Hello,

We supply couplings and fittings for fire, heating and water lines. Our installers need a hand-operated butterfly valve with grooved ends for 4 inch (DN100) pipe, to shut off or throttle the flow. We expect to sell about 12,000 a year. It is a middle-priced product: it must last, but it competes with other trade valves.

Both ends must take standard couplings to AWWA C606: 114.3 mm outside, groove 110.1 mm across and 9.5 mm wide, 15.9 mm from the end. The couplings and pipes carry the valve. Some customers later fit an actuator with an ISO 5211 F07 face and a 14 mm square drive, so the valve must accept one.

It works with water at up to 20.7 bar (300 psi) and 0 to 80 °C, indoors and out. It must shut tight from either side and pass a shell test at 1.5 times and a seat test at 1.1 times the working pressure. Nothing may blow out if someone removes the handle under pressure. Fully open, it should leave at least half its bore free.

One person works it, often in gloves. It must stay where it is set, in steps of 15 degrees or finer, and not be knocked out of place. Freeing it should take no more than 50 N by hand. The user must see which way the disc lies, even with the handle off.

Please keep it within 130 mm end to end, 180 mm above and 110 mm below the pipe's centre, and 7 kg. The next pipe leaves 300 mm from the valve's turning axis for the handle and the hand on it.

We have a machine shop and an assembly line, and buy from the usual foundries, forges, press shops, plastics and rubber moulders, spring makers, fabricators and coaters.

Regards,
Purchasing

# The design

**What the water and the hand do to the valve**

1. *Pressure on the shut disc.* The seat is 99.2 mm across, so 20.7 bar pushes with 2.07 × π/4 × 99.2² = 16 kN. The bearings carry this while the disc turns.
2. *Torque.* Bearing friction takes about 16,000 N × 0.1 × 9 mm = 14 N m. Rubber wiping the seat takes more, and is hard to calculate. I design the drive and latch for 90 N m, an estimate to be tested.
3. *Blow-out.* Pressure pushes an 18 mm stem outward with 2.07 × π/4 × 18² = 530 N.

**Sealing a bore that has no flanges to clamp a liner**

4. *The rubber goes on the disc.* A liner in the body would have to be bonded there, since grooved ends have no flange faces to trap it. The mould would then have to hold the whole body. A 3 mm liner would also narrow the 101 mm bore to 95. Instead, 3 mm of EPDM is moulded round an iron core. EPDM suits water at 80 °C.
5. *Squeeze.* The mould radius is 50.0 mm. Shrinkage takes 0.15, and 0.25 of epoxy brings the seat's radius from 49.6 to 49.35. That leaves 0.5 mm of squeeze. Flats in the seat, 46.5 mm from the axis, press on the disc's two hub faces at every angle, so water can't pass round the stems.
6. *Length.* The open disc is 100 mm long and must stay inside the ends. A body of 116 mm covers it by 8 mm at each end.

**Two short stems, not one long one**

7. A single 18 mm stem would need the 36 mm wide covered hub right across the disc. With two stems, the middle 21 mm is only 24 mm thick, which, with the hubs' rounded ends, frees about 400 mm² of flow. The price is that the core's web carries the bending.
8. *Upper stem.* It turns in a PTFE-lined bush beside the disc and in a bronze gland bush at the top. Its 13 × 15 mm oblong end drives the disc, and its 14 mm square takes the lever or an actuator. The oblong enters the disc only in line with the slot in the stem's top, so the slot always shows how the disc lies.
9. *Lower stem.* It stands still and the disc turns on it, so no O-ring slides on bare iron. A screw plug shuts the bore behind it.
10. *Bearings.* Shared evenly, the load is 8 kN on each 18 × 15 mm bush, or 30 MPa. If the upper stem is taken as hinged at its bush, the lower one sees about 9.8 kN, or 36 MPa. Lined bushes bear about 140 MPa at this slow motion, and they hold no oil to swell the EPDM.
11. *Retention.* The upper stem has a 22 mm collar under the gland bush, and a circlip in the body holds the gland bush. Neither depends on the lever or the plate. The gland bush is bearing, thrust face and seal housing in one. A separate 15 mm bush would fit in the neck, but would be one more piece to buy and press in.

**Holding the disc against the flow**

12. *Notches, not friction.* A friction disc at 35 mm radius would need 90 / (0.035 × 0.15) = 17 kN of clamping. A toothed plate, bolted to the flange, spares the user that. Ten notches, 10° apart, span the quarter turn.
13. *Trigger.* It hangs under the lever, so one hand frees and turns the valve. Its nose drops below the plate when squeezed. A spring returns it, and a heel on a stud stops it 0.5 mm short of the notch's root.
14. *Tooth load.* At about 54 mm radius the nose presses with 90 / 0.054 = 1,670 N. A tooth 4 mm wide at its root and 3 mm thick sees about 560 MPa, so the plate is C45, hardened to 38 HRC. That gives about 1,200 MPa of strength, with room for the higher stress at the notches' 1.5 mm corners.
15. *Lever length.* 260 mm leaves 40 mm for fingers within the 300 mm allowed. The force at the tip is 90 / 0.26 = 346 N.
16. *Stops.* Two upturned tabs meet the lever's walls half a degree past the end notches, so the nose can always reach them.

**How each piece is made at 12,000 a year**

- Body: ductile iron, sand cast with a core for the bore. Ends, grooves, seat, flange, boss and stem seats are machined. At the groove the wall is (109.4 − 101) / 2 = 4.2 mm, and the shell test stresses it to about 3.1 × 101 / (2 × 4.2) = 37 MPa. Epoxy powder covers it, with stem seats and plug thread masked. The groove is cut to 109.4 mm to allow for the coat.
- Disc core: ductile iron, sand cast, then drilled and broached. The undercut below the blind socket lets the broach run out.
- Disc cover: compression moulded round the core, which is held by its stem holes.
- Stems: turned from hardened and tempered 420 stainless bar, with flats milled on the upper one.
- Gland bush: turned from phosphor bronze, bore and outside in one chucking so that they run true.
- Notch plate: blanked and pierced, bent, hardened and zinc plated.
- Lever and trigger: ductile iron, sand cast with draft, machined where they fit or bear, and powder coated.
- Spring: coiled from 1.5 mm wire with closed ends.
- Bought: bushes, O-rings, circlip, M22 × 1.5 plug with sealing ring, slotted pin, M8 fasteners.

**Order of assembly**

1. Press one bush down the neck and one into the covered disc.
2. Slide the disc into the bore edgewise, greased with silicone.
3. Fit O-rings to the lower stem, push it in from below, and close with ring and plug.
4. Fit O-rings to the upper stem and push it down into the disc.
5. Slide the gland bush with its O-rings over it and fit the circlip.
6. Bolt on the notch plate, set to the shut disc within the play of its holes.
7. Join lever, spring, trigger and pin on the bench. Put them on the square in line with the slot, and tighten the clamp screw with thread lock.
8. Test shell and seat.

**Check against the brief**

- Coupling ends: met. Coated, they are 114.8 mm outside; the groove is 109.9 across, 9.0 wide and 16.4 from the end, within the standard's tolerances of +1.1/−0.8, +0/−0.5, ±0.8 and ±0.8.
- Actuator: F07 face and 14 mm square met. Coated holes are 8.5 mm and pass M8. The stem stands 34.5 mm above the flange and is square only from 4 mm up, so the fit in each actuator's socket is to be tested.
- Shell at 31 bar: to be tested. The 37 MPa at the groove is far below the iron's yield of at least 220 MPa.
- Tight shut-off both ways at up to 80 °C, and at 22.8 bar in the seat test: to be tested. Squeeze is 0.55 mm at the corners beside the hubs, and seat and coat scatter by about 0.1.
- No blow-out: met by the collar and circlip. Stem and gland bush together push with 2.07 × π/4 × 25² = 1.0 kN, only 15 MPa on the circlip's groove.
- Half the bore free: met. The seat opening of 7,590 mm², less about 2,950 behind the disc, is 58% of the bore.
- Steps: met, 10°.
- Staying where it is set: to be tested. The teeth bear 90 N m by calculation, but only the grip of its two bolts keeps the plate from slipping about a degree in its holes. Each must keep 90 / (2 × 0.035 × 0.15) = 8.6 kN, and the tightening torque for that is still to be set.
- Squeeze: missed while the nose carries the flow's load, and met only while the hand on the lever takes it off. The spring gives about 62 N at 37 mm from the pivot, so 15 N at 150 mm. If the nose still carries the full 1,670 N, friction of 0.15 at 30 mm from the pivot adds about 50 N, and the target is missed. The latch must be redrawn before release so that it frees within 50 N under that load too, counting the trigger's rubbing on its pin and the lever's walls. The model doesn't have that latch yet.
- Disc direction visible: met, by the slot.
- Size: met. 116.5 mm long when coated, 178.5 above, 99.5 below, 260 reach.
- Mass: met, 5.8 kg.
- One-person use: to be tested, above all in thick gloves with the valve open, where the room under the trigger is tight. A hand that also holds the trigger sits nearer in and needs about 420 N at the full 90 N m. That is heavy, and stays open: the torque must be measured, and if it comes near 90 N m, the rubber's squeeze must be cut or the buyer asked for room for a longer lever.
- Lasting, indoors and out: not shown. The buyer must name a number of turns for a wear test of rubber and bushes, and the zinc plated parts need a salt spray test.
- Price: not costed.

One more weak spot: with the valve open, the trigger's tip stands only about 25 mm above a bare pipe, and about 22 with the pivot's play. A second coupling or lagging must keep out from under it, and the buyer must be asked whether heating lines allow that. The pipe may be at 80 °C and burn a bare hand, so the redrawn latch must also keep fingers off it. The neck is almost as long as the 180 mm above the pipe's centre allows. One 18 mm shorter would leave 7 mm under the tip, or 4 with the play, and gloved fingers don't fit there. A 20 mm finger in a 2 mm glove needs 24 mm. It lies about 10 mm in from the tip, where the trigger's slope adds 4, so it has 26 even with the play. That is tight for a thick glove, so gloved hands must try it with the redrawn latch before release.

design.py (build123d, millimetres) builds the pieces and their assembly, and ends with product, the parts list, where each made piece names the folder of its shop programs. Its other words: bodies: what moves as one, the first standing still; joins: how the copies of a body hold; joints: a tree, each at 0 in the pose drawn; after: joints that move first; holds_by: the pair that keeps a setting, or hand, or load; flexible: thin and springy; stops: copies that meet at the end of a range; springs: their two ends; order: each copy with the way it comes from, and how far; show: about six seconds of the product at work; stands: false if it is held, hung or bolted down; mounted: what a wall, door or bench holds; part_of: the larger machine; in_place: wound, tied or threaded where it sits; yearly: how many are made in a year; spec: the ratings, loads, sizes and flows of such a product; tolerances: datums, sizes and fits that matter, by piece.

FILE: design.py
"""Grooved-end butterfly valve, 4 inch (DN100), 300 psi, with a latching lever. Drawn open."""
from math import cos, radians, sin, tan

from build123d import *


STOCK, DRAFT, CAST_R = 2, 1.5, 3  # castings: machining stock, draft, inside corners
LEAD_ANGLE = 30  # lead-ins
LEAD, DRILL_POINT = tan(radians(LEAD_ANGLE)), tan(radians(20))

# Body. The pipe runs along x; heights count from its axis.
LENGTH, BORE_D = 116, 101
END_D, BAND_W, GROOVE_D, GROOVE_W, END_BREAK = 114.3, 15.9, 110.1, 9.5, 0.8  # AWWA C606 cut groove, 4 inch
COAT = 0.25  # epoxy, inside and out; the body is drawn bare
GROOVE_CUT = GROOVE_D - 0.2 - 2 * COAT  # coated, it lies within the standard's +0, -0.5
BARREL_D, BARREL_W = 121.5, 54
SHOULDER_X = LENGTH / 2 - BAND_W - GROOVE_W
SEAT_D, SEAT_FLAT, SEAT_R = 99.2, 46.5, 10  # seat band, with a flat round each stem
THROAT_D, THROAT_X = 92, 18  # cones that lead to the seat
CONE_X = THROAT_X + (BORE_D - THROAT_D) / 2 / LEAD
NECK_AF, BOSS_AF, BOSS_END = 37, 35, 94
CROWN = 0.4  # draft on the neck's and boss's faces at the parting
FRONT_PAD, FRONT_PAD_Z = (25, 16), 93.5
BACK_PAD, BACK_PAD_Z, BACK_PAD_Y = (27, 28), 88, 21
FLANGE_D, BOLT_CIRCLE, BOLT_HOLE = 90, 70, 9  # ISO 5211 F07
SPIGOT_D, SPIGOT_H = 55 + 0.2 + 2 * COAT, 3  # coated, this recess takes the 55 spigot of ISO 5211 F07
FLANGE_TOP, FLANGE_T = 144, 13  # high enough for gloved fingers between trigger and pipe
FLANGE_UNDER, COLLAR_D = FLANGE_TOP - FLANGE_T, 48  # faced for the nuts outside a cast collar
RECESS_D, CLIP_GROOVE_D, CLIP_GROOVE_W, CLIP_T = 30, 31.4, 1.3, 1.2  # for a DIN 472 circlip 30
RECESS_Z = FLANGE_TOP - 10
PLUG_D, PLUG_PITCH, PLUG_L, PLUG_HEAD_D, PLUG_HEAD_H, RING_T = 22, 1.5, 14, 27, 4, 1.5  # DIN 908 plug, DIN 7603 ring
PLUG_TAP_L, PLUG_DRILL_L = 17.5, 20
AXIS_Z = BOSS_END + RING_T + PLUG_HEAD_H

# Bearings and seals. The upper stem turns in a bush and in the gland; the lower one stands still, and the disc turns on it.
JOURNAL, BUSH_D, BUSH_L = 18, 20, 15  # ISO 3547 bush 18 x 20 x 15
BUSH_Z, STEM_HOLE, RELIEF_D = SEAT_FLAT + 2, 18.5, 24.5  # the neck's bush is pressed from above onto a shoulder
BORE_LEAD, BUSH_LEAD, HOLE_BREAK = 1.5, 0.4, 0.5
RUN_PLAY, END_PLAY, GLAND_PLAY = 0.05, 0.6, 0.3
GLAND_D, GLAND_L, GLAND_RIM_D, GLAND_RIM_T = 25, 20, RECESS_D - 0.2, 3
GLAND_Z, CLIP_Z = RECESS_Z - GLAND_L, RECESS_Z + GLAND_RIM_T + GLAND_PLAY
STEM_RING, GLAND_RING, ORING_CORD, ORING_GROOVE = 15, 22, 2, 2.65  # O-rings, by the root of their grooves
UPPER_RINGS_Z, LOWER_RINGS_Z, GLAND_RINGS_Z = (GLAND_Z + 4.5, RECESS_Z - 0.5), (61, 66.5), (4.5, 15)

# Disc: an iron core in a rubber cover. The cover is drawn as its mould is cut, with an allowance for shrinkage.
RUBBER, RUBBER_SHRINK = 3, 0.15  # bonded, it shrinks 5% in thickness
SQUEEZE = 0.5  # of the shrunk rubber in the coated seat
OVERSIZE = SQUEEZE + RUBBER_SHRINK - COAT  # of the mould over the bare seat
CORNER_OVERSIZE = OVERSIZE + 0.05
DISC_R, DISC_FLAT = SEAT_D / 2 + OVERSIZE, SEAT_FLAT + OVERSIZE
CORE_R, CORE_FLAT = DISC_R - RUBBER, DISC_FLAT - RUBBER
WEB_T, RIM_T = 18, 5
DISC_HUB_D, DISC_HUB_END, COVER_HOLE = 30, 13.5, 21
SOCKET_Z, SOCKET_PILOT, UNDERCUT_D, UNDERCUT_W = 23, 14, 20, 4  # the broach runs out into the undercut
DISC_BUSH_Z, PIVOT_HOLE_Z = CORE_FLAT - 0.5 - BUSH_L, 25.5

# Stems
SQUARE, SQUARE_PLAY, SQUARE_R = 14, 0.1, 1  # ISO 5211 drive square 14
DRIVE, SOCKET_MOUTH = (13, 15), 18  # the disc's drive is oblong, so that the mark lies in line with the disc
DISC_MARK = (10, 2.5, 1)  # a slot in the stem's top
STEM_TIP, STEM_TOP, STEM_CHAMFER = SOCKET_Z + 1, 178.5, 1
DRIVE_Z = CORE_FLAT + 1  # the drive's flats end here
THRUST_D, THRUST_Z, LAND_Z = 22, GLAND_Z - 0.2, BUSH_Z + BUSH_L + END_PLAY  # a collar between bush and gland
LOWER_TIP, LOWER_END = PIVOT_HOLE_Z + 1.5, BOSS_END + RING_T - PLUG_L - END_PLAY
LOWER_HEAD_D, LOWER_HEAD_Z = 20, BOSS_END - PLUG_DRILL_L  # its head lies between the plug and the bore's lead-in
PULLER_D, PULLER_DRILL, PULLER_L, PULLER_DRILL_L = 6, 5, 9, 12  # a thread to draw the lower stem by

# Notch plate, with its arc about +x
TRAVEL, NOTCHES = 90, 10
OVERRUN = 0.5
PLATE_T = 3
PLATE_HOLE = 20  # the plate is set to the shut disc within the play of its bolts
TOOTH_R, ROOT_R, NOTCH_W, NOTCH_CORNER = 56.5, 51.5, 5, 1.5
TAB_W, TAB_L, TAB_BEND, TAB_R = 15, 9.5, 80, 4.5
TAB_ANGLE, TAB_START, TAB_OFFSET = TRAVEL / 2 + 30, 57, 10  # each arm's direction, length and side offset

# Lever; heights count from the hub's underside
HUB_Z = FLANGE_TOP + PLATE_T + 1
HUB_D, LEVER_H, LEVER_L, LEVER_W, GRIP_W, LEVER_R = 36, 28, 260, 32, 24, 4
TAPER_X, UNDER_Z, GRIP_Z = (122, 165), 6.5, 14.5
PIVOT_X, PIVOT_Z, PIN_D, PIN_L, EAR_Z, EAR_END = 82, 10, 6, 30, 2.5, 99
WALL, CEILING = 5.5, LEVER_H - 4.5  # the channel
RIB_X, RIB_T = 44, 6  # a cross rib in the channel
STOP_X, STOP_Z = 52, 4.5  # from here to the ear the walls reach lower, and meet the plate's tabs
CHEEK_L, CHEEK_GAP, CHEEK_TOP = 20, 20.4, 20  # milled faces that guide the trigger
MARK_X, MARK_PAD = 91, (34, 14, 1.5)  # a low pad on top
SCREW_D, SCREW_L, SCREW_Z = 8, 14, 12.5

# Trigger, about its pivot
ARM_ANGLE, ARM_L, ARM_DROP = 23.5, 163, 6
ARM_W, ARM_T, ARM_TIP_W, ARM_TIP_T = 18, 7.8, 15, 6.2  # about 1.5 thicker toward the pivot, to bear a full grip
ARM_FRONT = -13.5  # the arm's underside at the nose
BLEND_W, BLEND_END, BLEND_R = 16.5, 30, 18  # the sweep from arm to lug
LUG_D, LUG_W, FIN_W = 17, CHEEK_GAP - 0.6, 11
LUG_HOLE = 6.8  # clears the ISO 8752 pin, which opens to 6.7 at most between the lever's walls
NOSE_X, NOSE_W, NOSE_FILLET = ROOT_R + 0.5 - PIVOT_X, NOTCH_W - 0.6, 3.5  # it stays off the notch's root
NOSE_TOP, NOSE_BOTTOM = -7, -15
HEEL_X, HEEL_Z, REST_D = -22, 7, 8  # the heel rests on a stud in the lever, and keeps the spring loaded
FIN_UNDER = [(-22, -15.5), (-10, -12.5), (0, -12.5)]
TRIGGER_TRAVEL = 20  # the nose is free from 15

# Spring, from its seat on the trigger to its seat in the lever
SPRING_D, SPRING_WIRE, SPRING_L, SPRING_TILT, PIP_R = 15.5, 1.5, 30.5, 10, 5.5
SPRING_FREE, SPRING_COILS = 38, 6
SPRING_FOOT = Pos(32.5, 0, -18) * Rot(0, SPRING_TILT, 0)
PIVOT = Pos(PIVOT_X, 0, PIVOT_Z)
SPRING_HEAD = PIVOT * SPRING_FOOT * Pos(0, 0, SPRING_L)

# M8 plate bolts
BOLT_L, WASHER_T, LOCK_T, NUT_T = 30, 1.6, 2, 6.8

UP, DOWN = (Align.CENTER, Align.CENTER, Align.MIN), (Align.CENTER, Align.CENTER, Align.MAX)


def octagon(across):
    """Section of neck and boss. The two faces on the parting line are crowned for draft."""
    a, s = across / 2, across / 2 * tan(radians(22.5))
    with BuildSketch() as section:
        with BuildLine():
            for side in (1, -1):
                Polyline((side * a, side * s), (side * s, side * a), (-side * s, side * a), (-side * a, side * s))
                ThreePointArc((side * a, s), (side * (a + CROWN), 0), (side * a, -s))
        make_face()
        fillet(section.vertices(), 1.5)
    return section.sketch


def drafted_box(length, z0, z1, reach):
    """Trims stock so that it has draft both ways from the parting plane y = 0."""
    with BuildPart() as box:
        with BuildSketch(Plane.XZ):
            with Locations((0, (z0 + z1) / 2)):
                Rectangle(length, z1 - z0)
        extrude(amount=reach, both=True, taper=1)
    return box.part


def body_casting():
    ridge = STOCK + 0.5  # the stock on the parting line
    end_x, end_r = LENGTH / 2 + 2 * STOCK, END_D / 2 + STOCK
    with BuildPart() as flange:
        with Locations((0, 0, FLANGE_UNDER - ridge - 1)):
            Cylinder(FLANGE_D / 2, FLANGE_T + 2 * ridge + 2, align=UP)
        chamfer(flange.edges().sort_by(Axis.Z)[0], ridge + 2)
        add(drafted_box(2 * FLANGE_D, FLANGE_UNDER - ridge, FLANGE_TOP + ridge, FLANGE_D), mode=Mode.INTERSECT)
    with BuildPart() as casting:
        with BuildSketch() as half:
            Polygon((-end_x, 0), (end_x, 0), (end_x, end_r), (SHOULDER_X, end_r), (BARREL_W / 2, BARREL_D / 2),
                    (-BARREL_W / 2, BARREL_D / 2), (-SHOULDER_X, end_r), (-end_x, end_r), align=None)
            fillet(half.vertices().group_by(Axis.Y)[-1], 2 * CAST_R)
        revolve(axis=Axis.X)
        extrude(octagon(BOSS_AF), BOSS_END + ridge + 0.5, dir=(0, 0, -1))
        fillet(casting.edges(Select.NEW), CAST_R)
        fillet(casting.faces().sort_by(Axis.Z)[0].edges(), 2 * CAST_R)
        extrude(octagon(NECK_AF), FLANGE_UNDER, dir=(0, 0, 1))
        fillet(casting.edges(Select.NEW), CAST_R)
        add(flange.part)
        fillet(casting.edges(Select.NEW), CAST_R)
        for size, z, y in ((FRONT_PAD, FRONT_PAD_Z, -NECK_AF / 2 - 0.3), (BACK_PAD, BACK_PAD_Z, BACK_PAD_Y)):
            with BuildPart() as pad:
                with BuildSketch(Plane((0, y, z), (1, 0, 0), (0, -y, 0))):
                    RectangleRounded(*size, 2)
                extrude(amount=abs(y) - 8, taper=-8)
                fillet(pad.faces().sort_by_distance((0, 2 * y, z))[0].edges(), 1)
        add(drafted_box(2 * end_x - 1, -BOSS_END - ridge, 2 * FLANGE_TOP, BARREL_D), mode=Mode.INTERSECT)
    return casting.part


def seat_section(grown=0):
    with BuildSketch() as seat:
        Circle(SEAT_D / 2 + grown)
        Rectangle(2 * SEAT_D, 2 * (SEAT_FLAT + grown), mode=Mode.INTERSECT)
        fillet([v for v in seat.vertices() if abs(v.Y) > 1], SEAT_R + grown)
    return seat.sketch


def make_body():
    end, r, band_x = LENGTH / 2, END_D / 2, LENGTH / 2 - BAND_W
    with BuildPart() as body:
        add(body_casting())
        with BuildSketch():  # end faces, gasket bands, grooves and bore
            Polygon((0, 0), (end + 10, 0), (end + 10, r + 5), (SHOULDER_X, r + 5), (SHOULDER_X, GROOVE_CUT / 2),
                    (band_x, GROOVE_CUT / 2), (band_x, r), (end - END_BREAK, r), (end, r - END_BREAK),
                    (end, BORE_D / 2 + END_BREAK), (end - END_BREAK, BORE_D / 2), (CONE_X, BORE_D / 2),
                    (THROAT_X, THROAT_D / 2), (0, THROAT_D / 2), align=None)
            mirror(about=Plane.YZ)
        revolve(axis=Axis.X, mode=Mode.SUBTRACT)
        extrude(Plane.YZ * seat_section(), CONE_X, both=True, mode=Mode.SUBTRACT)
        split(bisect_by=Plane.XY.offset(FLANGE_TOP), keep=Keep.BOTTOM)
        split(bisect_by=Plane.XY.offset(-BOSS_END), keep=Keep.TOP)
        with BuildSketch(Plane.XY.offset(FLANGE_UNDER)):
            Circle(FLANGE_D / 2 + 1)
            Circle(COLLAR_D / 2, mode=Mode.SUBTRACT)
        extrude(amount=-2 * STOCK, mode=Mode.SUBTRACT)
        with BuildSketch(Plane.XY.offset(FLANGE_TOP)):
            with PolarLocations(BOLT_CIRCLE / 2, 4, 45):
                Circle(BOLT_HOLE / 2)
        extrude(amount=-FLANGE_T, mode=Mode.SUBTRACT)
        with BuildSketch(Plane.XZ):  # the boss: plug thread, lead-in and the lower stem's bore
            bore, drill, tap_z, drill_z = JOURNAL / 2, (PLUG_D - PLUG_PITCH) / 2, PLUG_TAP_L - BOSS_END, PLUG_DRILL_L - BOSS_END
            Polygon((0, -BOSS_END), (PLUG_D / 2, -BOSS_END), (PLUG_D / 2, tap_z), (drill, tap_z), (drill, drill_z),
                    (bore, drill_z + (drill - bore) / LEAD), (bore, -SEAT_FLAT - HOLE_BREAK), (bore + HOLE_BREAK, -SEAT_FLAT),
                    (0, -SEAT_FLAT), align=None)
        revolve(axis=Axis.Z, mode=Mode.SUBTRACT)
        with BuildSketch(Plane.XZ):  # the neck: bush seat, relief and gland seat, then the recesses and the circlip's groove
            hole, seat, relief, gland, flare = STEM_HOLE / 2, BUSH_D / 2, RELIEF_D / 2, GLAND_D / 2, BORE_LEAD * LEAD
            Polygon((0, SEAT_FLAT), (hole + HOLE_BREAK, SEAT_FLAT), (hole, SEAT_FLAT + HOLE_BREAK), (hole, BUSH_Z), (seat, BUSH_Z),
                    (seat, BUSH_Z + BUSH_L), (seat + flare, BUSH_Z + BUSH_L + BORE_LEAD),
                    (relief, BUSH_Z + BUSH_L + BORE_LEAD + (relief - seat - flare) * DRILL_POINT), (relief, GLAND_Z - 2),
                    (gland, GLAND_Z - 2), (gland, RECESS_Z - BORE_LEAD), (gland + flare, RECESS_Z), (0, RECESS_Z), align=None)
            for d, z, height in ((RECESS_D, RECESS_Z, FLANGE_TOP - RECESS_Z), (SPIGOT_D, FLANGE_TOP - SPIGOT_H, SPIGOT_H),
                                 (CLIP_GROOVE_D, CLIP_Z, CLIP_GROOVE_W)):
                with Locations((0, z)):
                    Rectangle(d / 2, height, align=Align.MIN)
        revolve(axis=Axis.Z, mode=Mode.SUBTRACT)
    return body.part


def disc_web(skin):
    """Half section of the core's web, grown by skin."""
    r, web, rim = CORE_R + skin, WEB_T / 2 + skin, RIM_T / 2 + skin
    with BuildSketch() as half:
        Polygon((0, -web), (r, -rim), (r, rim), (0, web), align=None)
        fillet(half.vertices().group_by(Axis.X)[-1], 2 + skin / 3)
    return half.sketch


def disc_hubs(skin, top):
    """Half section of the core's two hubs, grown by skin."""
    with BuildSketch() as half:
        with Locations((0, DISC_HUB_END - skin)):
            Rectangle(DISC_HUB_D / 2 + skin, top - DISC_HUB_END + skin, align=Align.MIN)
        for height, radius in ((0, 9 + skin), (top, RUBBER / 2)):
            fillet(half.vertices().sort_by_distance((DISC_HUB_D, height))[0], radius)
        mirror(about=Plane.XZ)
    return Plane.XZ * half.sketch


def core_casting():
    with BuildPart() as casting:
        revolve(disc_web(0).faces(), Axis.Y)
        revolve(disc_hubs(0, CORE_R + 10).faces(), Axis.Z)
        fillet(casting.edges(Select.NEW), CAST_R)
        add(drafted_box(3 * CORE_R, -CORE_R - 0.5, CORE_R + 0.5, DISC_HUB_D), mode=Mode.INTERSECT)
    return casting.part


def core_blank():
    with BuildPart() as blank:
        add(core_casting())
        Box(3 * CORE_R, 2 * DISC_HUB_D, 2 * CORE_FLAT, mode=Mode.INTERSECT)
    return blank.part


def make_disc_core():
    with BuildPart() as core:
        add(core_blank())
        with BuildSketch(Plane.XY.offset(CORE_FLAT)):
            RectangleRounded(DRIVE[0] + SQUARE_PLAY, DRIVE[1] + SQUARE_PLAY, SQUARE_R)
        extrude(amount=SOCKET_Z - CORE_FLAT, mode=Mode.SUBTRACT)
        with Locations((0, 0, CORE_FLAT)):
            CounterSinkHole(SOCKET_PILOT / 2, SOCKET_MOUTH / 2, CORE_FLAT - SOCKET_Z, 90)
        with Locations((0, 0, SOCKET_Z)):
            Cylinder(UNDERCUT_D / 2, UNDERCUT_W, align=DOWN, mode=Mode.SUBTRACT)
        with Locations((0, 0, SOCKET_Z - UNDERCUT_W)):
            Cone(0, SOCKET_PILOT / 2, SOCKET_PILOT / 2 * DRILL_POINT, align=DOWN, mode=Mode.SUBTRACT)
        with Locations(Pos(0, 0, -CORE_FLAT) * Rot(180, 0, 0)):
            CounterBoreHole(STEM_HOLE / 2, BUSH_D / 2, CORE_FLAT - DISC_BUSH_Z, CORE_FLAT - PIVOT_HOLE_Z)
            CounterSinkHole(BUSH_D / 2, BUSH_D / 2 + BUSH_LEAD, 1, 2 * LEAD_ANGLE)
    return core.part


def disc_envelope():
    with BuildPart() as disc:
        revolve(disc_web(RUBBER).faces(), Axis.Y)
        revolve(disc_hubs(RUBBER, DISC_FLAT).faces(), Axis.Z)
        Box(3 * DISC_R, 2 * DISC_HUB_D, 2 * DISC_FLAT, mode=Mode.INTERSECT)
        extrude(Plane.XZ * seat_section(CORNER_OVERSIZE), DISC_HUB_D, both=True, mode=Mode.INTERSECT)
    return disc.part


def make_disc_cover():
    with BuildPart() as cover:
        add(disc_envelope())
        add(core_blank(), mode=Mode.SUBTRACT)
        with Locations((0, 0, CORE_FLAT + RUBBER / 2), (0, 0, -CORE_FLAT - RUBBER / 2)):
            Cylinder(COVER_HOLE / 2, RUBBER, mode=Mode.SUBTRACT)
    return cover.part


def turned(outline, ring_d, rings_z):
    """A round piece from its (radius, height) outline, with grooves for O-rings."""
    with BuildPart() as part:
        with BuildSketch(Plane.XZ):
            Polygon((0, outline[0][1]), *outline, (0, outline[-1][1]), align=None)
            with Locations([(ring_d / 2, z) for z in rings_z]):
                Rectangle(ORING_CORD, ORING_GROOVE, align=(Align.MIN, Align.CENTER), mode=Mode.SUBTRACT)
        revolve(axis=Axis.Z)
    return part.part


STEM_R, GLAND_R = (JOURNAL - RUN_PLAY) / 2, (GLAND_D - RUN_PLAY) / 2
DISC_END = [(STEM_R - STEM_CHAMFER, STEM_TIP), (STEM_R, STEM_TIP + STEM_CHAMFER), (STEM_R, LAND_Z), (BUSH_D / 2 - 0.1, LAND_Z), (THRUST_D / 2, LAND_Z + 3)]
LEVER_END = [(THRUST_D / 2, THRUST_Z), (STEM_R, THRUST_Z), (STEM_R, STEM_TOP - STEM_CHAMFER), (STEM_R - STEM_CHAMFER, STEM_TOP)]
LOWER_OUTLINE = [(STEM_R - STEM_CHAMFER, LOWER_TIP), (STEM_R, LOWER_TIP + STEM_CHAMFER), (STEM_R, LOWER_HEAD_Z), (LOWER_HEAD_D / 2, LOWER_HEAD_Z),
                 (LOWER_HEAD_D / 2, LOWER_END - STEM_CHAMFER), (LOWER_HEAD_D / 2 - STEM_CHAMFER, LOWER_END)]
GLAND_OUTLINE = [(GLAND_R - 0.5, 0), (GLAND_R, 0.5), (GLAND_R, GLAND_L), (GLAND_RIM_D / 2, GLAND_L), (GLAND_RIM_D / 2, GLAND_L + GLAND_RIM_T)]
GLAND_MOUTH = JOURNAL + 1.3  # wider than the O-rings that it slides over


def make_upper_stem():
    with BuildPart() as stem:
        add(turned(DISC_END + LEVER_END, STEM_RING, UPPER_RINGS_Z))
        for flats, start, end in (((SQUARE, SQUARE), HUB_Z, STEM_TOP), (DRIVE, DRIVE_Z, STEM_TIP)):
            with BuildSketch(Plane.XY.offset(start)):
                Circle(JOURNAL)
                Rectangle(*flats, mode=Mode.SUBTRACT)
            extrude(amount=end - start, mode=Mode.SUBTRACT)
        with BuildSketch(Plane.XZ):  # lead-ins on the flats find the lever's socket
            flat = SQUARE / 2
            Polygon((flat, STEM_TOP - STEM_CHAMFER), (flat + 1, STEM_TOP - STEM_CHAMFER - 1), (flat + 1, STEM_TOP), (flat - STEM_CHAMFER, STEM_TOP), align=None)
        lead_in = extrude(amount=flat, both=True, mode=Mode.PRIVATE)
        with PolarLocations(0, 4):
            add(lead_in, mode=Mode.SUBTRACT)
        with BuildSketch(Plane.XY.offset(STEM_TOP)):
            SlotOverall(*DISC_MARK[:2])
        extrude(amount=-DISC_MARK[2], mode=Mode.SUBTRACT)
    return stem.part


def make_lower_stem():
    with BuildPart() as stem:
        add(turned(LOWER_OUTLINE, STEM_RING, LOWER_RINGS_Z))
        with Locations((0, 0, LOWER_END)):
            CounterBoreHole(PULLER_DRILL / 2, PULLER_D / 2, PULLER_L, PULLER_DRILL_L)
    return stem.part


def make_gland():  # the stem's top bearing, thrust face and seal housing
    with BuildPart() as gland:
        add(turned(GLAND_OUTLINE, GLAND_RING, GLAND_RINGS_Z))
        with Locations(Rot(180, 0, 0)):
            CounterSinkHole(JOURNAL / 2, GLAND_MOUTH / 2, counter_sink_angle=2 * LEAD_ANGLE)
    return gland.part

def plate_outline(arm_l):
    """The plate in plan, with its two arms cut square at arm_l."""
    front, back, spread = -TAB_OFFSET - TAB_W / 2, -TAB_OFFSET + TAB_W / 2, TOOTH_R * tan(radians(TAB_ANGLE - 12))
    with BuildSketch() as arm:  # flared at its back, to carry the stop
        Polygon((0, front), (arm_l, front), (arm_l, back), (TAB_START - 3, back), (FLANGE_D / 4, FLANGE_D / 2.5), align=None)
        fillet(arm.vertices().sort_by_distance((TAB_START - 3, back))[0], 4)
    with BuildSketch() as plan:
        Circle(TOOTH_R)
        Polygon((0, 0), (TOOTH_R, -spread), (TOOTH_R + 1, 0), (TOOTH_R, spread), align=None, mode=Mode.INTERSECT)
        Circle(FLANGE_D / 2)
        mirror(add(arm.sketch, rotation=TAB_ANGLE), Plane.XZ)
        for r, radius in ((FLANGE_D / 2, 15), (TOOTH_R, TAB_R)):
            fillet([v for v in plan.vertices() if abs(Vector(v).length - r) < 0.01 and abs(v.Y) > 1], radius)
        with PolarLocations(ROOT_R, NOTCHES, -TRAVEL / 2, TRAVEL, endpoint=True):
            RectangleRounded(8, NOTCH_W, NOTCH_CORNER, align=(Align.MIN, Align.CENTER), mode=Mode.SUBTRACT)
        fillet([v for v in plan.vertices() if abs(Vector(v).length - TOOTH_R) < 0.01 and v.X > TOOTH_R * cos(radians(TRAVEL / 2 + 5))], NOTCH_CORNER)
    return plan.sketch


def make_notch_plate():
    with BuildPart() as tab:  # bent up from the end of an arm
        with BuildSketch(Plane.YZ):
            Rectangle(TAB_W, PLATE_T, align=(Align.CENTER, Align.MIN))
        outer = PLATE_T + TAB_R
        revolve(axis=Axis((0, 0, outer), (0, -1, 0)), revolution_arc=TAB_BEND)
        with BuildSketch(Pos(0, 0, outer) * Rot(0, -TAB_BEND, 0) * Pos(0, 0, -outer)):
            Rectangle(TAB_L - TAB_W / 2, TAB_W, align=(Align.MIN, Align.CENTER))
            with Locations((TAB_L - TAB_W / 2, 0)):
                Circle(TAB_W / 2)
            split(bisect_by=Plane.YZ)
        extrude(amount=PLATE_T)
    with BuildPart() as plate:
        with BuildSketch():
            add(plate_outline(TAB_START))
            Circle(PLATE_HOLE / 2, mode=Mode.SUBTRACT)
            with PolarLocations(BOLT_CIRCLE / 2, 2, 90):
                Circle(BOLT_HOLE / 2, mode=Mode.SUBTRACT)
        extrude(amount=PLATE_T)
        with Locations([Rot(0, 0, side * TAB_ANGLE) * Pos(TAB_START, -side * TAB_OFFSET) for side in (1, -1)]):
            add(tab.part)
    return plate.part


def lever_plan(start, inset):
    """The arm in plan, from x = start: wide at the latch, narrow at the grip."""
    wide, narrow, tip = LEVER_W / 2 - inset, GRIP_W / 2 - inset, LEVER_L - GRIP_W / 2
    with BuildSketch() as plan:
        with BuildLine():
            FilletPolyline((start, wide), (TAPER_X[0], wide), (TAPER_X[1], narrow), (tip, narrow), radius=100)
            mirror(about=Plane.XZ)
            ThreePointArc((tip, narrow), (tip + narrow, 0), (tip, -narrow))
            Line((start, wide), (start, -wide))
        make_face()
    return plan.sketch


def stop_height():
    """Top of the trigger's pip at full squeeze, in the lever."""
    return (PIVOT * Rot(0, -TRIGGER_TRAVEL, 0) * SPRING_FOOT).position.Z + PIP_R


def lever_casting():
    with BuildPart() as channel:
        with BuildSketch(Plane.XY.offset(CEILING)) as plan:
            add(lever_plan(HUB_D / 2 + 2, WALL))
            with Locations((RIB_X, 0)):
                Rectangle(RIB_T, LEVER_W, mode=Mode.SUBTRACT)
            fillet([v for v in plan.vertices() if v.X < PIVOT_X], CAST_R)
        extrude(amount=-CEILING - 1, taper=-2)
        fillet(channel.edges().group_by(Axis.Z)[-1], 2)
        with BuildSketch(Plane.XY.offset(CEILING + 1)):
            with Locations((PIVOT_X, LEVER_W / 2), (PIVOT_X, -LEVER_W / 2)):
                RectangleRounded(CHEEK_L, LEVER_W - CHEEK_GAP + 2 * STOCK, CAST_R)
        extrude(amount=-CEILING - 2, taper=2, mode=Mode.SUBTRACT)
    with BuildPart() as casting:
        with BuildSketch(Plane.XY.offset(LEVER_H)):
            add(lever_plan(0, 0))
        extrude(amount=-LEVER_H, taper=DRAFT)
        with BuildSketch(Plane.XZ):  # the lower edge of the side walls, with an ear at the pivot
            with BuildLine():
                ear = ThreePointArc((PIVOT_X - 14, STOP_Z), (PIVOT_X, EAR_Z), (EAR_END, UNDER_Z))
                FilletPolyline(ear @ 1, (TAPER_X[0] + 8, UNDER_Z + 2), (TAPER_X[1], GRIP_Z), (LEVER_L + 1, GRIP_Z), radius=80)
                Polyline((LEVER_L + 1, GRIP_Z), (LEVER_L + 1, -1), (-1, -1), (-1, UNDER_Z), (STOP_X, UNDER_Z), (STOP_X + 5, STOP_Z), ear @ 0)
            make_face()
            fillet([v for v in vertices() if STOP_X - 1 < v.X < EAR_END + 1], 8)
        extrude(amount=LEVER_W, both=True, mode=Mode.SUBTRACT)
        fillet([e for e in casting.edges() if e.center().X > 1 and e.bounding_box().max.Z < GRIP_Z + 0.01
                and e.bounding_box().size.X > 0.5], 2)
        with BuildSketch(Plane.XY.offset(LEVER_H)):
            Circle(HUB_D / 2)
        extrude(amount=-LEVER_H - STOCK, taper=DRAFT)
        fillet(casting.edges(Select.NEW).filter_by(lambda e: e.center().Z < LEVER_H - 1), 1.5)
        fillet(casting.faces().sort_by(Axis.Z)[-1].edges(), LEVER_R)
        add(channel.part, mode=Mode.SUBTRACT)
        with Locations(SPRING_HEAD):  # the spring's seat
            Cone(SPRING_D / 2, SPRING_D / 2 + 1.2, 4, align=UP)
        with Locations((SPRING_HEAD.position.X, 0, stop_height())):  # its pip is the trigger's stop
            Cone(PIP_R - 2, PIP_R - 0.5, CEILING - stop_height(), align=UP)
        with Locations((PIVOT_X + HEEL_X, 0, PIVOT_Z + HEEL_Z - STOCK)):  # the stud on which the heel rests
            Cone(REST_D / 2, REST_D / 2 + 0.5, CEILING - PIVOT_Z - HEEL_Z + STOCK, align=UP)
        fillet(casting.edges().sort_by_distance((PIVOT_X + HEEL_X, REST_D / 2, CEILING))[0], 2)
        with BuildSketch(Plane.XY.offset(LEVER_H)):
            with Locations((MARK_X, 0)):
                SlotOverall(*MARK_PAD[:2])
        extrude(amount=MARK_PAD[2], taper=30)
    return casting.part


def make_lever():
    with BuildPart() as lever:
        add(lever_casting())
        split(bisect_by=Plane.XY, keep=Keep.TOP)
        with BuildSketch():
            RectangleRounded(SQUARE + SQUARE_PLAY, SQUARE + SQUARE_PLAY, SQUARE_R)
        extrude(amount=LEVER_H, mode=Mode.SUBTRACT)
        with Locations((PIVOT_X + HEEL_X, 0, PIVOT_Z + HEEL_Z)):
            Cylinder(REST_D / 2 + 1, 2 * STOCK, align=DOWN, mode=Mode.SUBTRACT)
        with Locations((PIVOT_X, 0, 0)):
            Box(CHEEK_L + 4, CHEEK_GAP, CHEEK_TOP, align=UP, mode=Mode.SUBTRACT)
        with Locations(PIVOT):
            Cylinder(PIN_D / 2, LEVER_W, rotation=(90, 0, 0), mode=Mode.SUBTRACT)
        with Locations(Plane.XZ * Pos(0, SCREW_Z)):
            Cylinder(SCREW_D / 2, HUB_D, align=UP, mode=Mode.SUBTRACT)
    return lever.part


def on_arm(along, below):
    """A place on the trigger's side view, measured along its arm and down from the pivot."""
    a = radians(ARM_ANGLE)
    return along * cos(a) - below * sin(a), -along * sin(a) - below * cos(a)


def trigger_casting():
    top, front = ARM_DROP, NOSE_X - STOCK
    slope = Plane.XY.rotated((0, ARM_ANGLE, 0))
    with BuildPart() as arm:
        with BuildSketch(Plane.XZ):
            with BuildLine():
                under = FilletPolyline((front, ARM_FRONT), on_arm(3, top + ARM_T), on_arm(ARM_L + 2, top + ARM_TIP_T), radius=30)
                over = FilletPolyline((front, NOSE_TOP - 1), on_arm(6, top), on_arm(ARM_L + 2, top), radius=10)
                Line(under @ 0, over @ 0)
                Line(under @ 1, over @ 1)
            make_face()
        extrude(amount=ARM_W, both=True, taper=DRAFT)
        with BuildSketch(slope) as plan:
            Polygon((-9, -ARM_W / 2), (ARM_L, -ARM_TIP_W / 2), (ARM_L, ARM_TIP_W / 2), (-9, ARM_W / 2), align=None)
            fillet(plan.vertices(), ARM_TIP_W / 2 - 1)
        extrude(amount=-30, mode=Mode.INTERSECT)
        sides = [f for f in arm.faces() if abs(f.normal_at().dot(slope.z_dir)) < 0.01]
        fillet([e for f in sides for e in f.edges() if abs((e % 0.5).dot(slope.z_dir)) < 0.9], 2)
    with BuildPart() as casting:
        with BuildSketch(Plane.XZ):  # the fin that carries nose and heel
            with BuildLine():
                under = FilletPolyline((front, NOSE_BOTTOM), *FIN_UNDER, radius=6)
                over = FilletPolyline(under @ 1, (0, HEEL_Z - 2), (HEEL_X + 12, HEEL_Z - 2), (HEEL_X + 7, HEEL_Z + STOCK), (HEEL_X - 1, HEEL_Z + STOCK),
                                      (HEEL_X - 3, NOSE_TOP), (front, NOSE_TOP), radius=2)
                Line(over @ 1, under @ 0)
            make_face()
        extrude(amount=FIN_W / 2, both=True, taper=DRAFT)
        add(arm.part)
        with BuildSketch(Plane.XZ):  # the arm's top sweeps up into the lug
            with BuildLine():
                sweep_up = FilletPolyline(on_arm(BLEND_END, top + 0.5), on_arm(BLEND_END / 2, top), (LUG_D / 2 - 1, 0), radius=BLEND_R)
                Polyline(sweep_up @ 1, (-5, 0), on_arm(-4, top + 5), on_arm(BLEND_END, top + 3), sweep_up @ 0)
            make_face()
        extrude(amount=BLEND_W / 2, both=True, taper=DRAFT)
        with BuildSketch(Plane.XZ):
            Circle(LUG_D / 2)
        extrude(amount=LUG_W / 2 + STOCK, both=True, taper=DRAFT)
        with Locations(SPRING_FOOT):
            Cylinder(SPRING_D / 2, ARM_TIP_T, align=DOWN)
            Sphere(PIP_R, arc_size1=0, align=UP)
    return casting.part


def make_trigger():
    with BuildPart() as trigger:
        add(trigger_casting())
        with BuildSketch() as waste:  # the nose is milled to a tooth that fits the notches
            with Locations((TOOTH_R - PIVOT_X + NOSE_FILLET, 0)):
                Rectangle(20, 30, align=(Align.MAX, Align.CENTER))
            with Locations((NOSE_X, 0)):
                RectangleRounded(20, NOSE_W, NOTCH_CORNER, align=(Align.MIN, Align.CENTER), mode=Mode.SUBTRACT)
            fillet(waste.vertices().group_by(Axis.X)[-1].filter_by(lambda v: abs(v.Y) < NOSE_W), NOSE_FILLET)
        extrude(amount=20, both=True, mode=Mode.SUBTRACT)
        with Locations((HEEL_X, 0, HEEL_Z)):
            Box(22, LUG_W, 2 * STOCK, align=UP, mode=Mode.SUBTRACT)
        Box(3 * ARM_L, LUG_W, 2 * ARM_L, mode=Mode.INTERSECT)
        Cylinder(LUG_HOLE / 2, LUG_W, rotation=(90, 0, 0), mode=Mode.SUBTRACT)
    return trigger.part


def ring(inside, outside, height, slit=0):
    with BuildPart() as part:
        with BuildSketch():
            Circle(outside / 2)
            Circle(inside / 2, mode=Mode.SUBTRACT)
            if slit:
                Rectangle(slit, outside, align=(Align.CENTER, Align.MIN), mode=Mode.SUBTRACT)
        extrude(amount=height)
    return part.part


def make_spring():
    return ring(SPRING_D - 2 * SPRING_WIRE, SPRING_D, SPRING_L)


def m8_hexagon(height):
    with BuildPart() as head:
        with BuildSketch():
            RegularPolygon(6.5, 6, major_radius=False)
        extrude(amount=height)
        with BuildSketch(Plane.XZ):
            Polygon((0, 0), (6.4, 0), (7.6, 0.8), (7.6, height - 0.8), (6.4, height), (0, height), align=None)
        revolve(axis=Axis.Z, mode=Mode.INTERSECT)
    return head.part


def make_bolt(length):
    with BuildPart() as bolt:
        Cylinder(SCREW_D / 2, length, align=DOWN)
        chamfer(bolt.edges().sort_by(Axis.Z)[0], 0.6)
        add(m8_hexagon(5.3))
    return bolt.part


def make_nut():
    with BuildPart() as nut:
        add(m8_hexagon(NUT_T))
        Hole(SCREW_D / 2)
    return nut.part


def make_plug():
    with BuildPart() as plug:
        Cylinder(PLUG_HEAD_D / 2, PLUG_HEAD_H, align=UP)
        fillet(plug.edges().sort_by(Axis.Z)[-1], 1.5)
        Cylinder(PLUG_D / 2, PLUG_L, align=DOWN)
        chamfer(plug.edges().sort_by(Axis.Z)[0], 1)
        with BuildSketch(Plane.XY.offset(PLUG_HEAD_H)):
            RegularPolygon(5, 6, major_radius=False)
        extrude(amount=-7.5, mode=Mode.SUBTRACT)
    return plug.part


def make_circlip():
    with BuildPart() as clip:
        add(ring(CLIP_GROOVE_D - 6, CLIP_GROOVE_D, CLIP_T, slit=9))
        with BuildSketch():
            with Locations((6, 11.5), (-6, 11.5)):
                Circle(2.3)
        extrude(amount=CLIP_T)
        with Locations((6, 11.5), (-6, 11.5)):
            Hole(1)
    return clip.part


AXIS = Pos(0, 0, AXIS_Z)
BELOW = AXIS * Rot(180, 0, 0)
PLATE = AXIS * Pos(0, 0, FLANGE_TOP) * Rot(0, 0, -TRAVEL / 2)
BOLTS = [PLATE * Pos(0, side * BOLT_CIRCLE / 2) for side in (-1, 1)]
LEVER = AXIS * Pos(0, 0, HUB_Z)

if __name__ == "__main__":
    bush = ring(JOURNAL, BUSH_D + 0.06, BUSH_L)
    stem_ring, gland_ring = (Torus((d + ORING_CORD) / 2, ORING_CORD / 2) for d in (STEM_RING, GLAND_RING))
    bolt, nut, washer, lock = make_bolt(BOLT_L), make_nut(), ring(8.4, 16, WASHER_T), ring(8.2, 14.8, LOCK_T, slit=0.8)
    assembly = Compound(children=[
        AXIS * make_body(),  # Body-1
        AXIS * make_disc_core(),  # Disc core-1
        AXIS * make_disc_cover(),  # Disc cover-1
        AXIS * make_upper_stem(),  # Upper stem-1
        BELOW * make_lower_stem(),  # Lower stem-1
        AXIS * Pos(0, 0, BUSH_Z) * bush,  # Bush-1
        BELOW * Pos(0, 0, DISC_BUSH_Z) * bush,  # Bush-2
        *[side * Pos(0, 0, z) * stem_ring for side, heights in ((AXIS, UPPER_RINGS_Z), (BELOW, LOWER_RINGS_Z)) for z in heights],  # O-ring
        AXIS * Pos(0, 0, GLAND_Z) * make_gland(),  # Gland bush-1
        *[AXIS * Pos(0, 0, GLAND_Z + z) * gland_ring for z in GLAND_RINGS_Z],  # Gland O-ring
        AXIS * Pos(0, 0, CLIP_Z) * make_circlip(),  # Circlip-1
        BELOW * Pos(0, 0, BOSS_END) * ring(PLUG_D + 0.2, PLUG_HEAD_D, RING_T),  # Sealing ring-1
        BELOW * Pos(0, 0, BOSS_END + RING_T) * make_plug(),  # Plug-1
        PLATE * make_notch_plate(),  # Notch plate-1
        *[at * Pos(0, 0, PLATE_T) * washer for at in BOLTS],  # Washer
        *[at * Pos(0, 0, PLATE_T + WASHER_T) * Rot(0, 0, 15) * bolt for at in BOLTS],  # Plate bolt
        *[at * Pos(0, 0, -FLANGE_T - LOCK_T) * lock for at in BOLTS],  # Spring washer
        *[at * Pos(0, 0, -FLANGE_T - LOCK_T - NUT_T) * Rot(0, 0, 55) * nut for at in BOLTS],  # Nut
        LEVER * make_lever(),  # Lever-1
        LEVER * Pos(0, -SQUARE / 2 - SCREW_L, SCREW_Z) * Rot(90, 0, 0) * Rot(0, 0, 10) * make_bolt(SCREW_L),  # Clamp screw, thread lock-1
        LEVER * PIVOT * make_trigger(),  # Trigger-1
        LEVER * PIVOT * Pos(0, PIN_L / 2, 0) * Rot(90, 0, 0) * ring(PIN_D - 2.4, PIN_D, PIN_L, slit=0.8),  # Pivot pin-1
        LEVER * PIVOT * SPRING_FOOT * make_spring(),  # Spring-1
    ])

RED, BLUE_BLACK = "#d8232a paint", "#1d2740 paint"
A2 = {"material": "stainless steel 304", "finish": "stainless steel"}
SPRINGY = {"material": "stainless spring steel 301", "finish": "stainless steel"}
STEM_TORQUE, RATED_BAR = 90, 20.7
product = {
    "name": "Grooved butterfly valve DN100 with latching lever",
    "yearly": 12000,
    "pieces": {
        "Body": {"folder": "body", "material": "ductile iron", "finish": RED},
        "Disc core": {"folder": "disc_core", "material": "ductile iron", "finish": "cast iron"},  # EN-GJS-600-3
        "Disc cover": {"folder": "disc_cover", "material": "rubber EPDM", "finish": "black rubber"},
        # Both stems are cut from hardened and tempered bar, 1.4021+QT800, with a yield of 600 MPa
        "Upper stem": {"folder": "upper_stem", "material": "stainless steel 420", "finish": "stainless steel"},
        "Lower stem": {"folder": "lower_stem", "material": "stainless steel 420", "finish": "stainless steel"},
        "Gland bush": {"folder": "gland", "material": "phosphor bronze", "finish": "bronze"},
        "Notch plate": {"folder": "notch_plate", "material": "steel C45", "finish": "zinc steel"},  # 38 HRC, for its teeth and stops
        "Lever": {"folder": "lever", "material": "ductile iron", "finish": BLUE_BLACK},
        "Trigger": {"folder": "trigger", "material": "ductile iron", "finish": BLUE_BLACK},  # EN-GJS-600-3
        "Spring": {"folder": "spring", "material": "spring steel", "finish": BLUE_BLACK},
        # The bushes hold no oil, which would swell the rubber. Seam and lining are left out
        "Bush": {"bought": "ISO 3547 wrapped bush 18 x 20 x 15, PTFE lined", "material": "phosphor bronze", "finish": "bronze", "grams": 7},
        "O-ring": {"bought": f"ORING {STEM_RING}x{ORING_CORD}", "material": "rubber EPDM"},
        "Gland O-ring": {"bought": f"ORING {GLAND_RING}x{ORING_CORD}", "material": "rubber EPDM"},
        "Circlip": {"bought": "DIN 472 circlip 30 x 1.2", **SPRINGY, "grams": 2, "flexible": True},
        "Sealing ring": {"bought": "DIN 7603 A sealing ring 22 x 27 x 1.5", "material": "aluminium 1050-H14", "finish": "aluminium", "grams": 1},
        "Plug": {"bought": "DIN 908 screw plug M22 x 1.5", "material": "steel", "finish": "zinc steel", "grams": 54,
                 "threads": [{"male": True, "d": PLUG_D, "pitch": PLUG_PITCH, "from": [0, 0, 0], "to": [0, 0, -PLUG_L]}]},
        "Plate bolt": {"bought": "ISO4017 M8x30", **A2},
        "Washer": {"bought": "ISO7089 M8", **A2},
        "Spring washer": {"bought": "DIN 127 B spring washer 8", **SPRINGY, "grams": 2},
        "Nut": {"bought": "ISO4032 M8", **A2},
        "Clamp screw, thread lock": {"bought": f"ISO4017 M8x{SCREW_L}", **A2},
        "Pivot pin": {"bought": "ISO 8752 slotted spring pin 6 x 30", **SPRINGY, "grams": 4},
    },
    "bodies": {
        "frame": ["Body-1"],
        "rotor": ["Upper stem-1", "O-ring-1", "O-ring-2", "Disc core-1", "Disc cover-1", "Bush-2", "Lever-1", "Clamp screw, thread lock-1",
                  "Pivot pin-1", "Spring-1"],
        "latch": ["Trigger-1"],
    },
    # The slotted pin is 6.4 to 6.7 across when free, and is drawn as it sits in the lever
    "joins": [["Bush-1", "Body-1", "press"], ["Bush-2", "Disc core-1", "press"], ["Circlip-1", "Body-1", "snap"],
              ["Disc cover-1", "Disc core-1", "overmould"], ["Pivot pin-1", "Lever-1", "press"]],
    "joints": [
        {"name": "lever", "type": "hinge", "on": "frame", "moves": "rotor", "at": AXIS.position, "axis": [0, 0, -1], "range": [-OVERRUN, TRAVEL + OVERRUN],
         "after": {"trigger": TRIGGER_TRAVEL}, "holds_by": ["Trigger-1", "Notch plate-1"]},
        {"name": "trigger", "type": "hinge", "on": "rotor", "moves": "latch", "at": (LEVER * PIVOT).position, "axis": [0, -1, 0],
         "range": [0, TRIGGER_TRAVEL]},
    ],
    "stops": [
        {"joint": "lever", "at": -OVERRUN, "between": ["Lever-1", "Notch plate-1"]},
        {"joint": "lever", "at": TRAVEL + OVERRUN, "between": ["Lever-1", "Notch plate-1"]},
        {"joint": "trigger", "at": 0, "between": ["Trigger-1", "Lever-1"]},
        {"joint": "trigger", "at": TRIGGER_TRAVEL, "between": ["Trigger-1", "Lever-1"]},
    ],
    "springs": [{"copy": "Spring-1", "from": ["latch", (LEVER * PIVOT * SPRING_FOOT).position], "to": ["rotor", (LEVER * SPRING_HEAD).position]}],
    "order": [
        {"put": ["Body-1"]},
        {"put": ["Bush-1"], "from": [0, 0, 1], "travel": 103},
        {"group": "disc", "steps": [{"put": ["Disc core-1"]}, {"put": ["Disc cover-1"], "in_place": "poured"},  # compression moulded on
                                    {"put": ["Bush-2"], "from": [0, 0, -1], "travel": 25}]},
        {"put": ["@disc"], "from": [1, 0, 0], "travel": 120},
        {"group": "lower stem", "steps": [{"put": ["Lower stem-1"]}, {"put": ["O-ring-3"], "from": [0, 0, 1], "travel": 50},
                                          {"put": ["O-ring-4"], "from": [0, 0, -1], "travel": 20}]},
        {"put": ["@lower stem"], "from": [0, 0, -1], "travel": 80},
        {"put": ["Sealing ring-1"], "from": [0, 0, -1], "travel": 10},
        {"put": ["Plug-1"], "from": [0, 0, -1], "travel": 25},
        {"group": "upper stem", "steps": [{"put": ["Upper stem-1"]}, {"put": ["O-ring-1"], "from": [0, 0, 1], "travel": 70},
                                          {"put": ["O-ring-2"], "from": [0, 0, 1], "travel": 55}]},
        {"put": ["@upper stem"], "from": [0, 0, 1], "travel": 128},
        {"group": "gland", "steps": [{"put": ["Gland bush-1"]}, {"put": ["Gland O-ring-2"], "from": [0, 0, -1], "travel": 25},
                                     {"put": ["Gland O-ring-1"], "from": [0, 0, -1], "travel": 15}]},
        {"put": ["@gland"], "from": [0, 0, 1], "travel": 70},
        {"put": ["Circlip-1"], "from": [0, 0, 1], "travel": 50},
        {"put": ["Notch plate-1"], "from": [0, 0, 1], "travel": 45},
        {"put": ["Washer-1", "Washer-2"], "from": [0, 0, 1], "travel": 20},
        {"put": ["Plate bolt-1", "Plate bolt-2"], "from": [0, 0, 1], "travel": 40},
        *[{"put": [f"{piece}-{n}"], "path": [[0, 0, -20], [side * 60, 0, 0]]} for piece in ("Spring washer", "Nut") for n, side in ((1, -1), (2, 1))],
        {"group": "handle", "steps": [{"put": ["Lever-1"]}, {"put": ["Spring-1"], "from": [0, 0, -1], "travel": 30},
                                      {"put": ["Trigger-1"], "from": [-sin(radians(SPRING_TILT)), 0, -cos(radians(SPRING_TILT))], "travel": 30},
                                      {"put": ["Pivot pin-1"], "from": [0, -1, 0], "travel": 40}]},
        {"put": ["@handle"], "from": [0, 0, 1], "travel": 45},
        {"put": ["Clamp screw, thread lock-1"], "from": [0, -1, 0], "travel": 20},
    ],
    "show": [
        {"move": {"trigger": TRIGGER_TRAVEL}, "seconds": 0.6}, {"move": {"lever": TRAVEL}, "seconds": 1.8}, {"move": {"trigger": 0}, "seconds": 0.7},
        {"move": {"trigger": TRIGGER_TRAVEL}, "seconds": 0.7}, {"move": {"lever": 0}, "seconds": 1.8}, {"move": {"trigger": 0}, "seconds": 0.6},
    ],
    "spec": {
        "size": [None, None, AXIS_Z + STEM_TOP], "grams": 5750, "celsius": [0, 80],
        "mates": [["Body-1", f"PCD {BOLT_CIRCLE}"]],
        "loads": [{"in": "Body-1", "bar": RATED_BAR}, {"joint": "lever", "newton_metres": STEM_TORQUE}],
        "flows": [{"of": "water", "bar": RATED_BAR, "in": [-LENGTH / 2 + 3, 25, AXIS_Z], "out": [LENGTH / 2 - 3, 25, AXIS_Z],
                   "open": {"lever": 0}, "shut": {"lever": TRAVEL}, "bore": 35}],  # on each side of the open disc
    },

    "tolerances": {"Body": {"datums": [[0, BOLT_CIRCLE / 2, FLANGE_TOP], [0, 0, BUSH_Z + BUSH_L / 2], [LENGTH / 2, (END_D + BORE_D) / 4, 0]], "features": [
        {"at": [0, SEAT_D / 2, 0], "size": [-0.1, 0.1], "ra": 1.6}, {"at": [RECESS_D / 2, 0, RECESS_Z + 2], "size": "H12"},
        *[{"at": [side * (SHOULDER_X + GROOVE_W / 2), GROOVE_CUT / 2, 0], "size": [-0.1, 0.1]} for side in (1, -1)]]}},
    "stands": False,
    "mounted": ["Body-1"],
    "part_of": "grooved water pipeline",
}
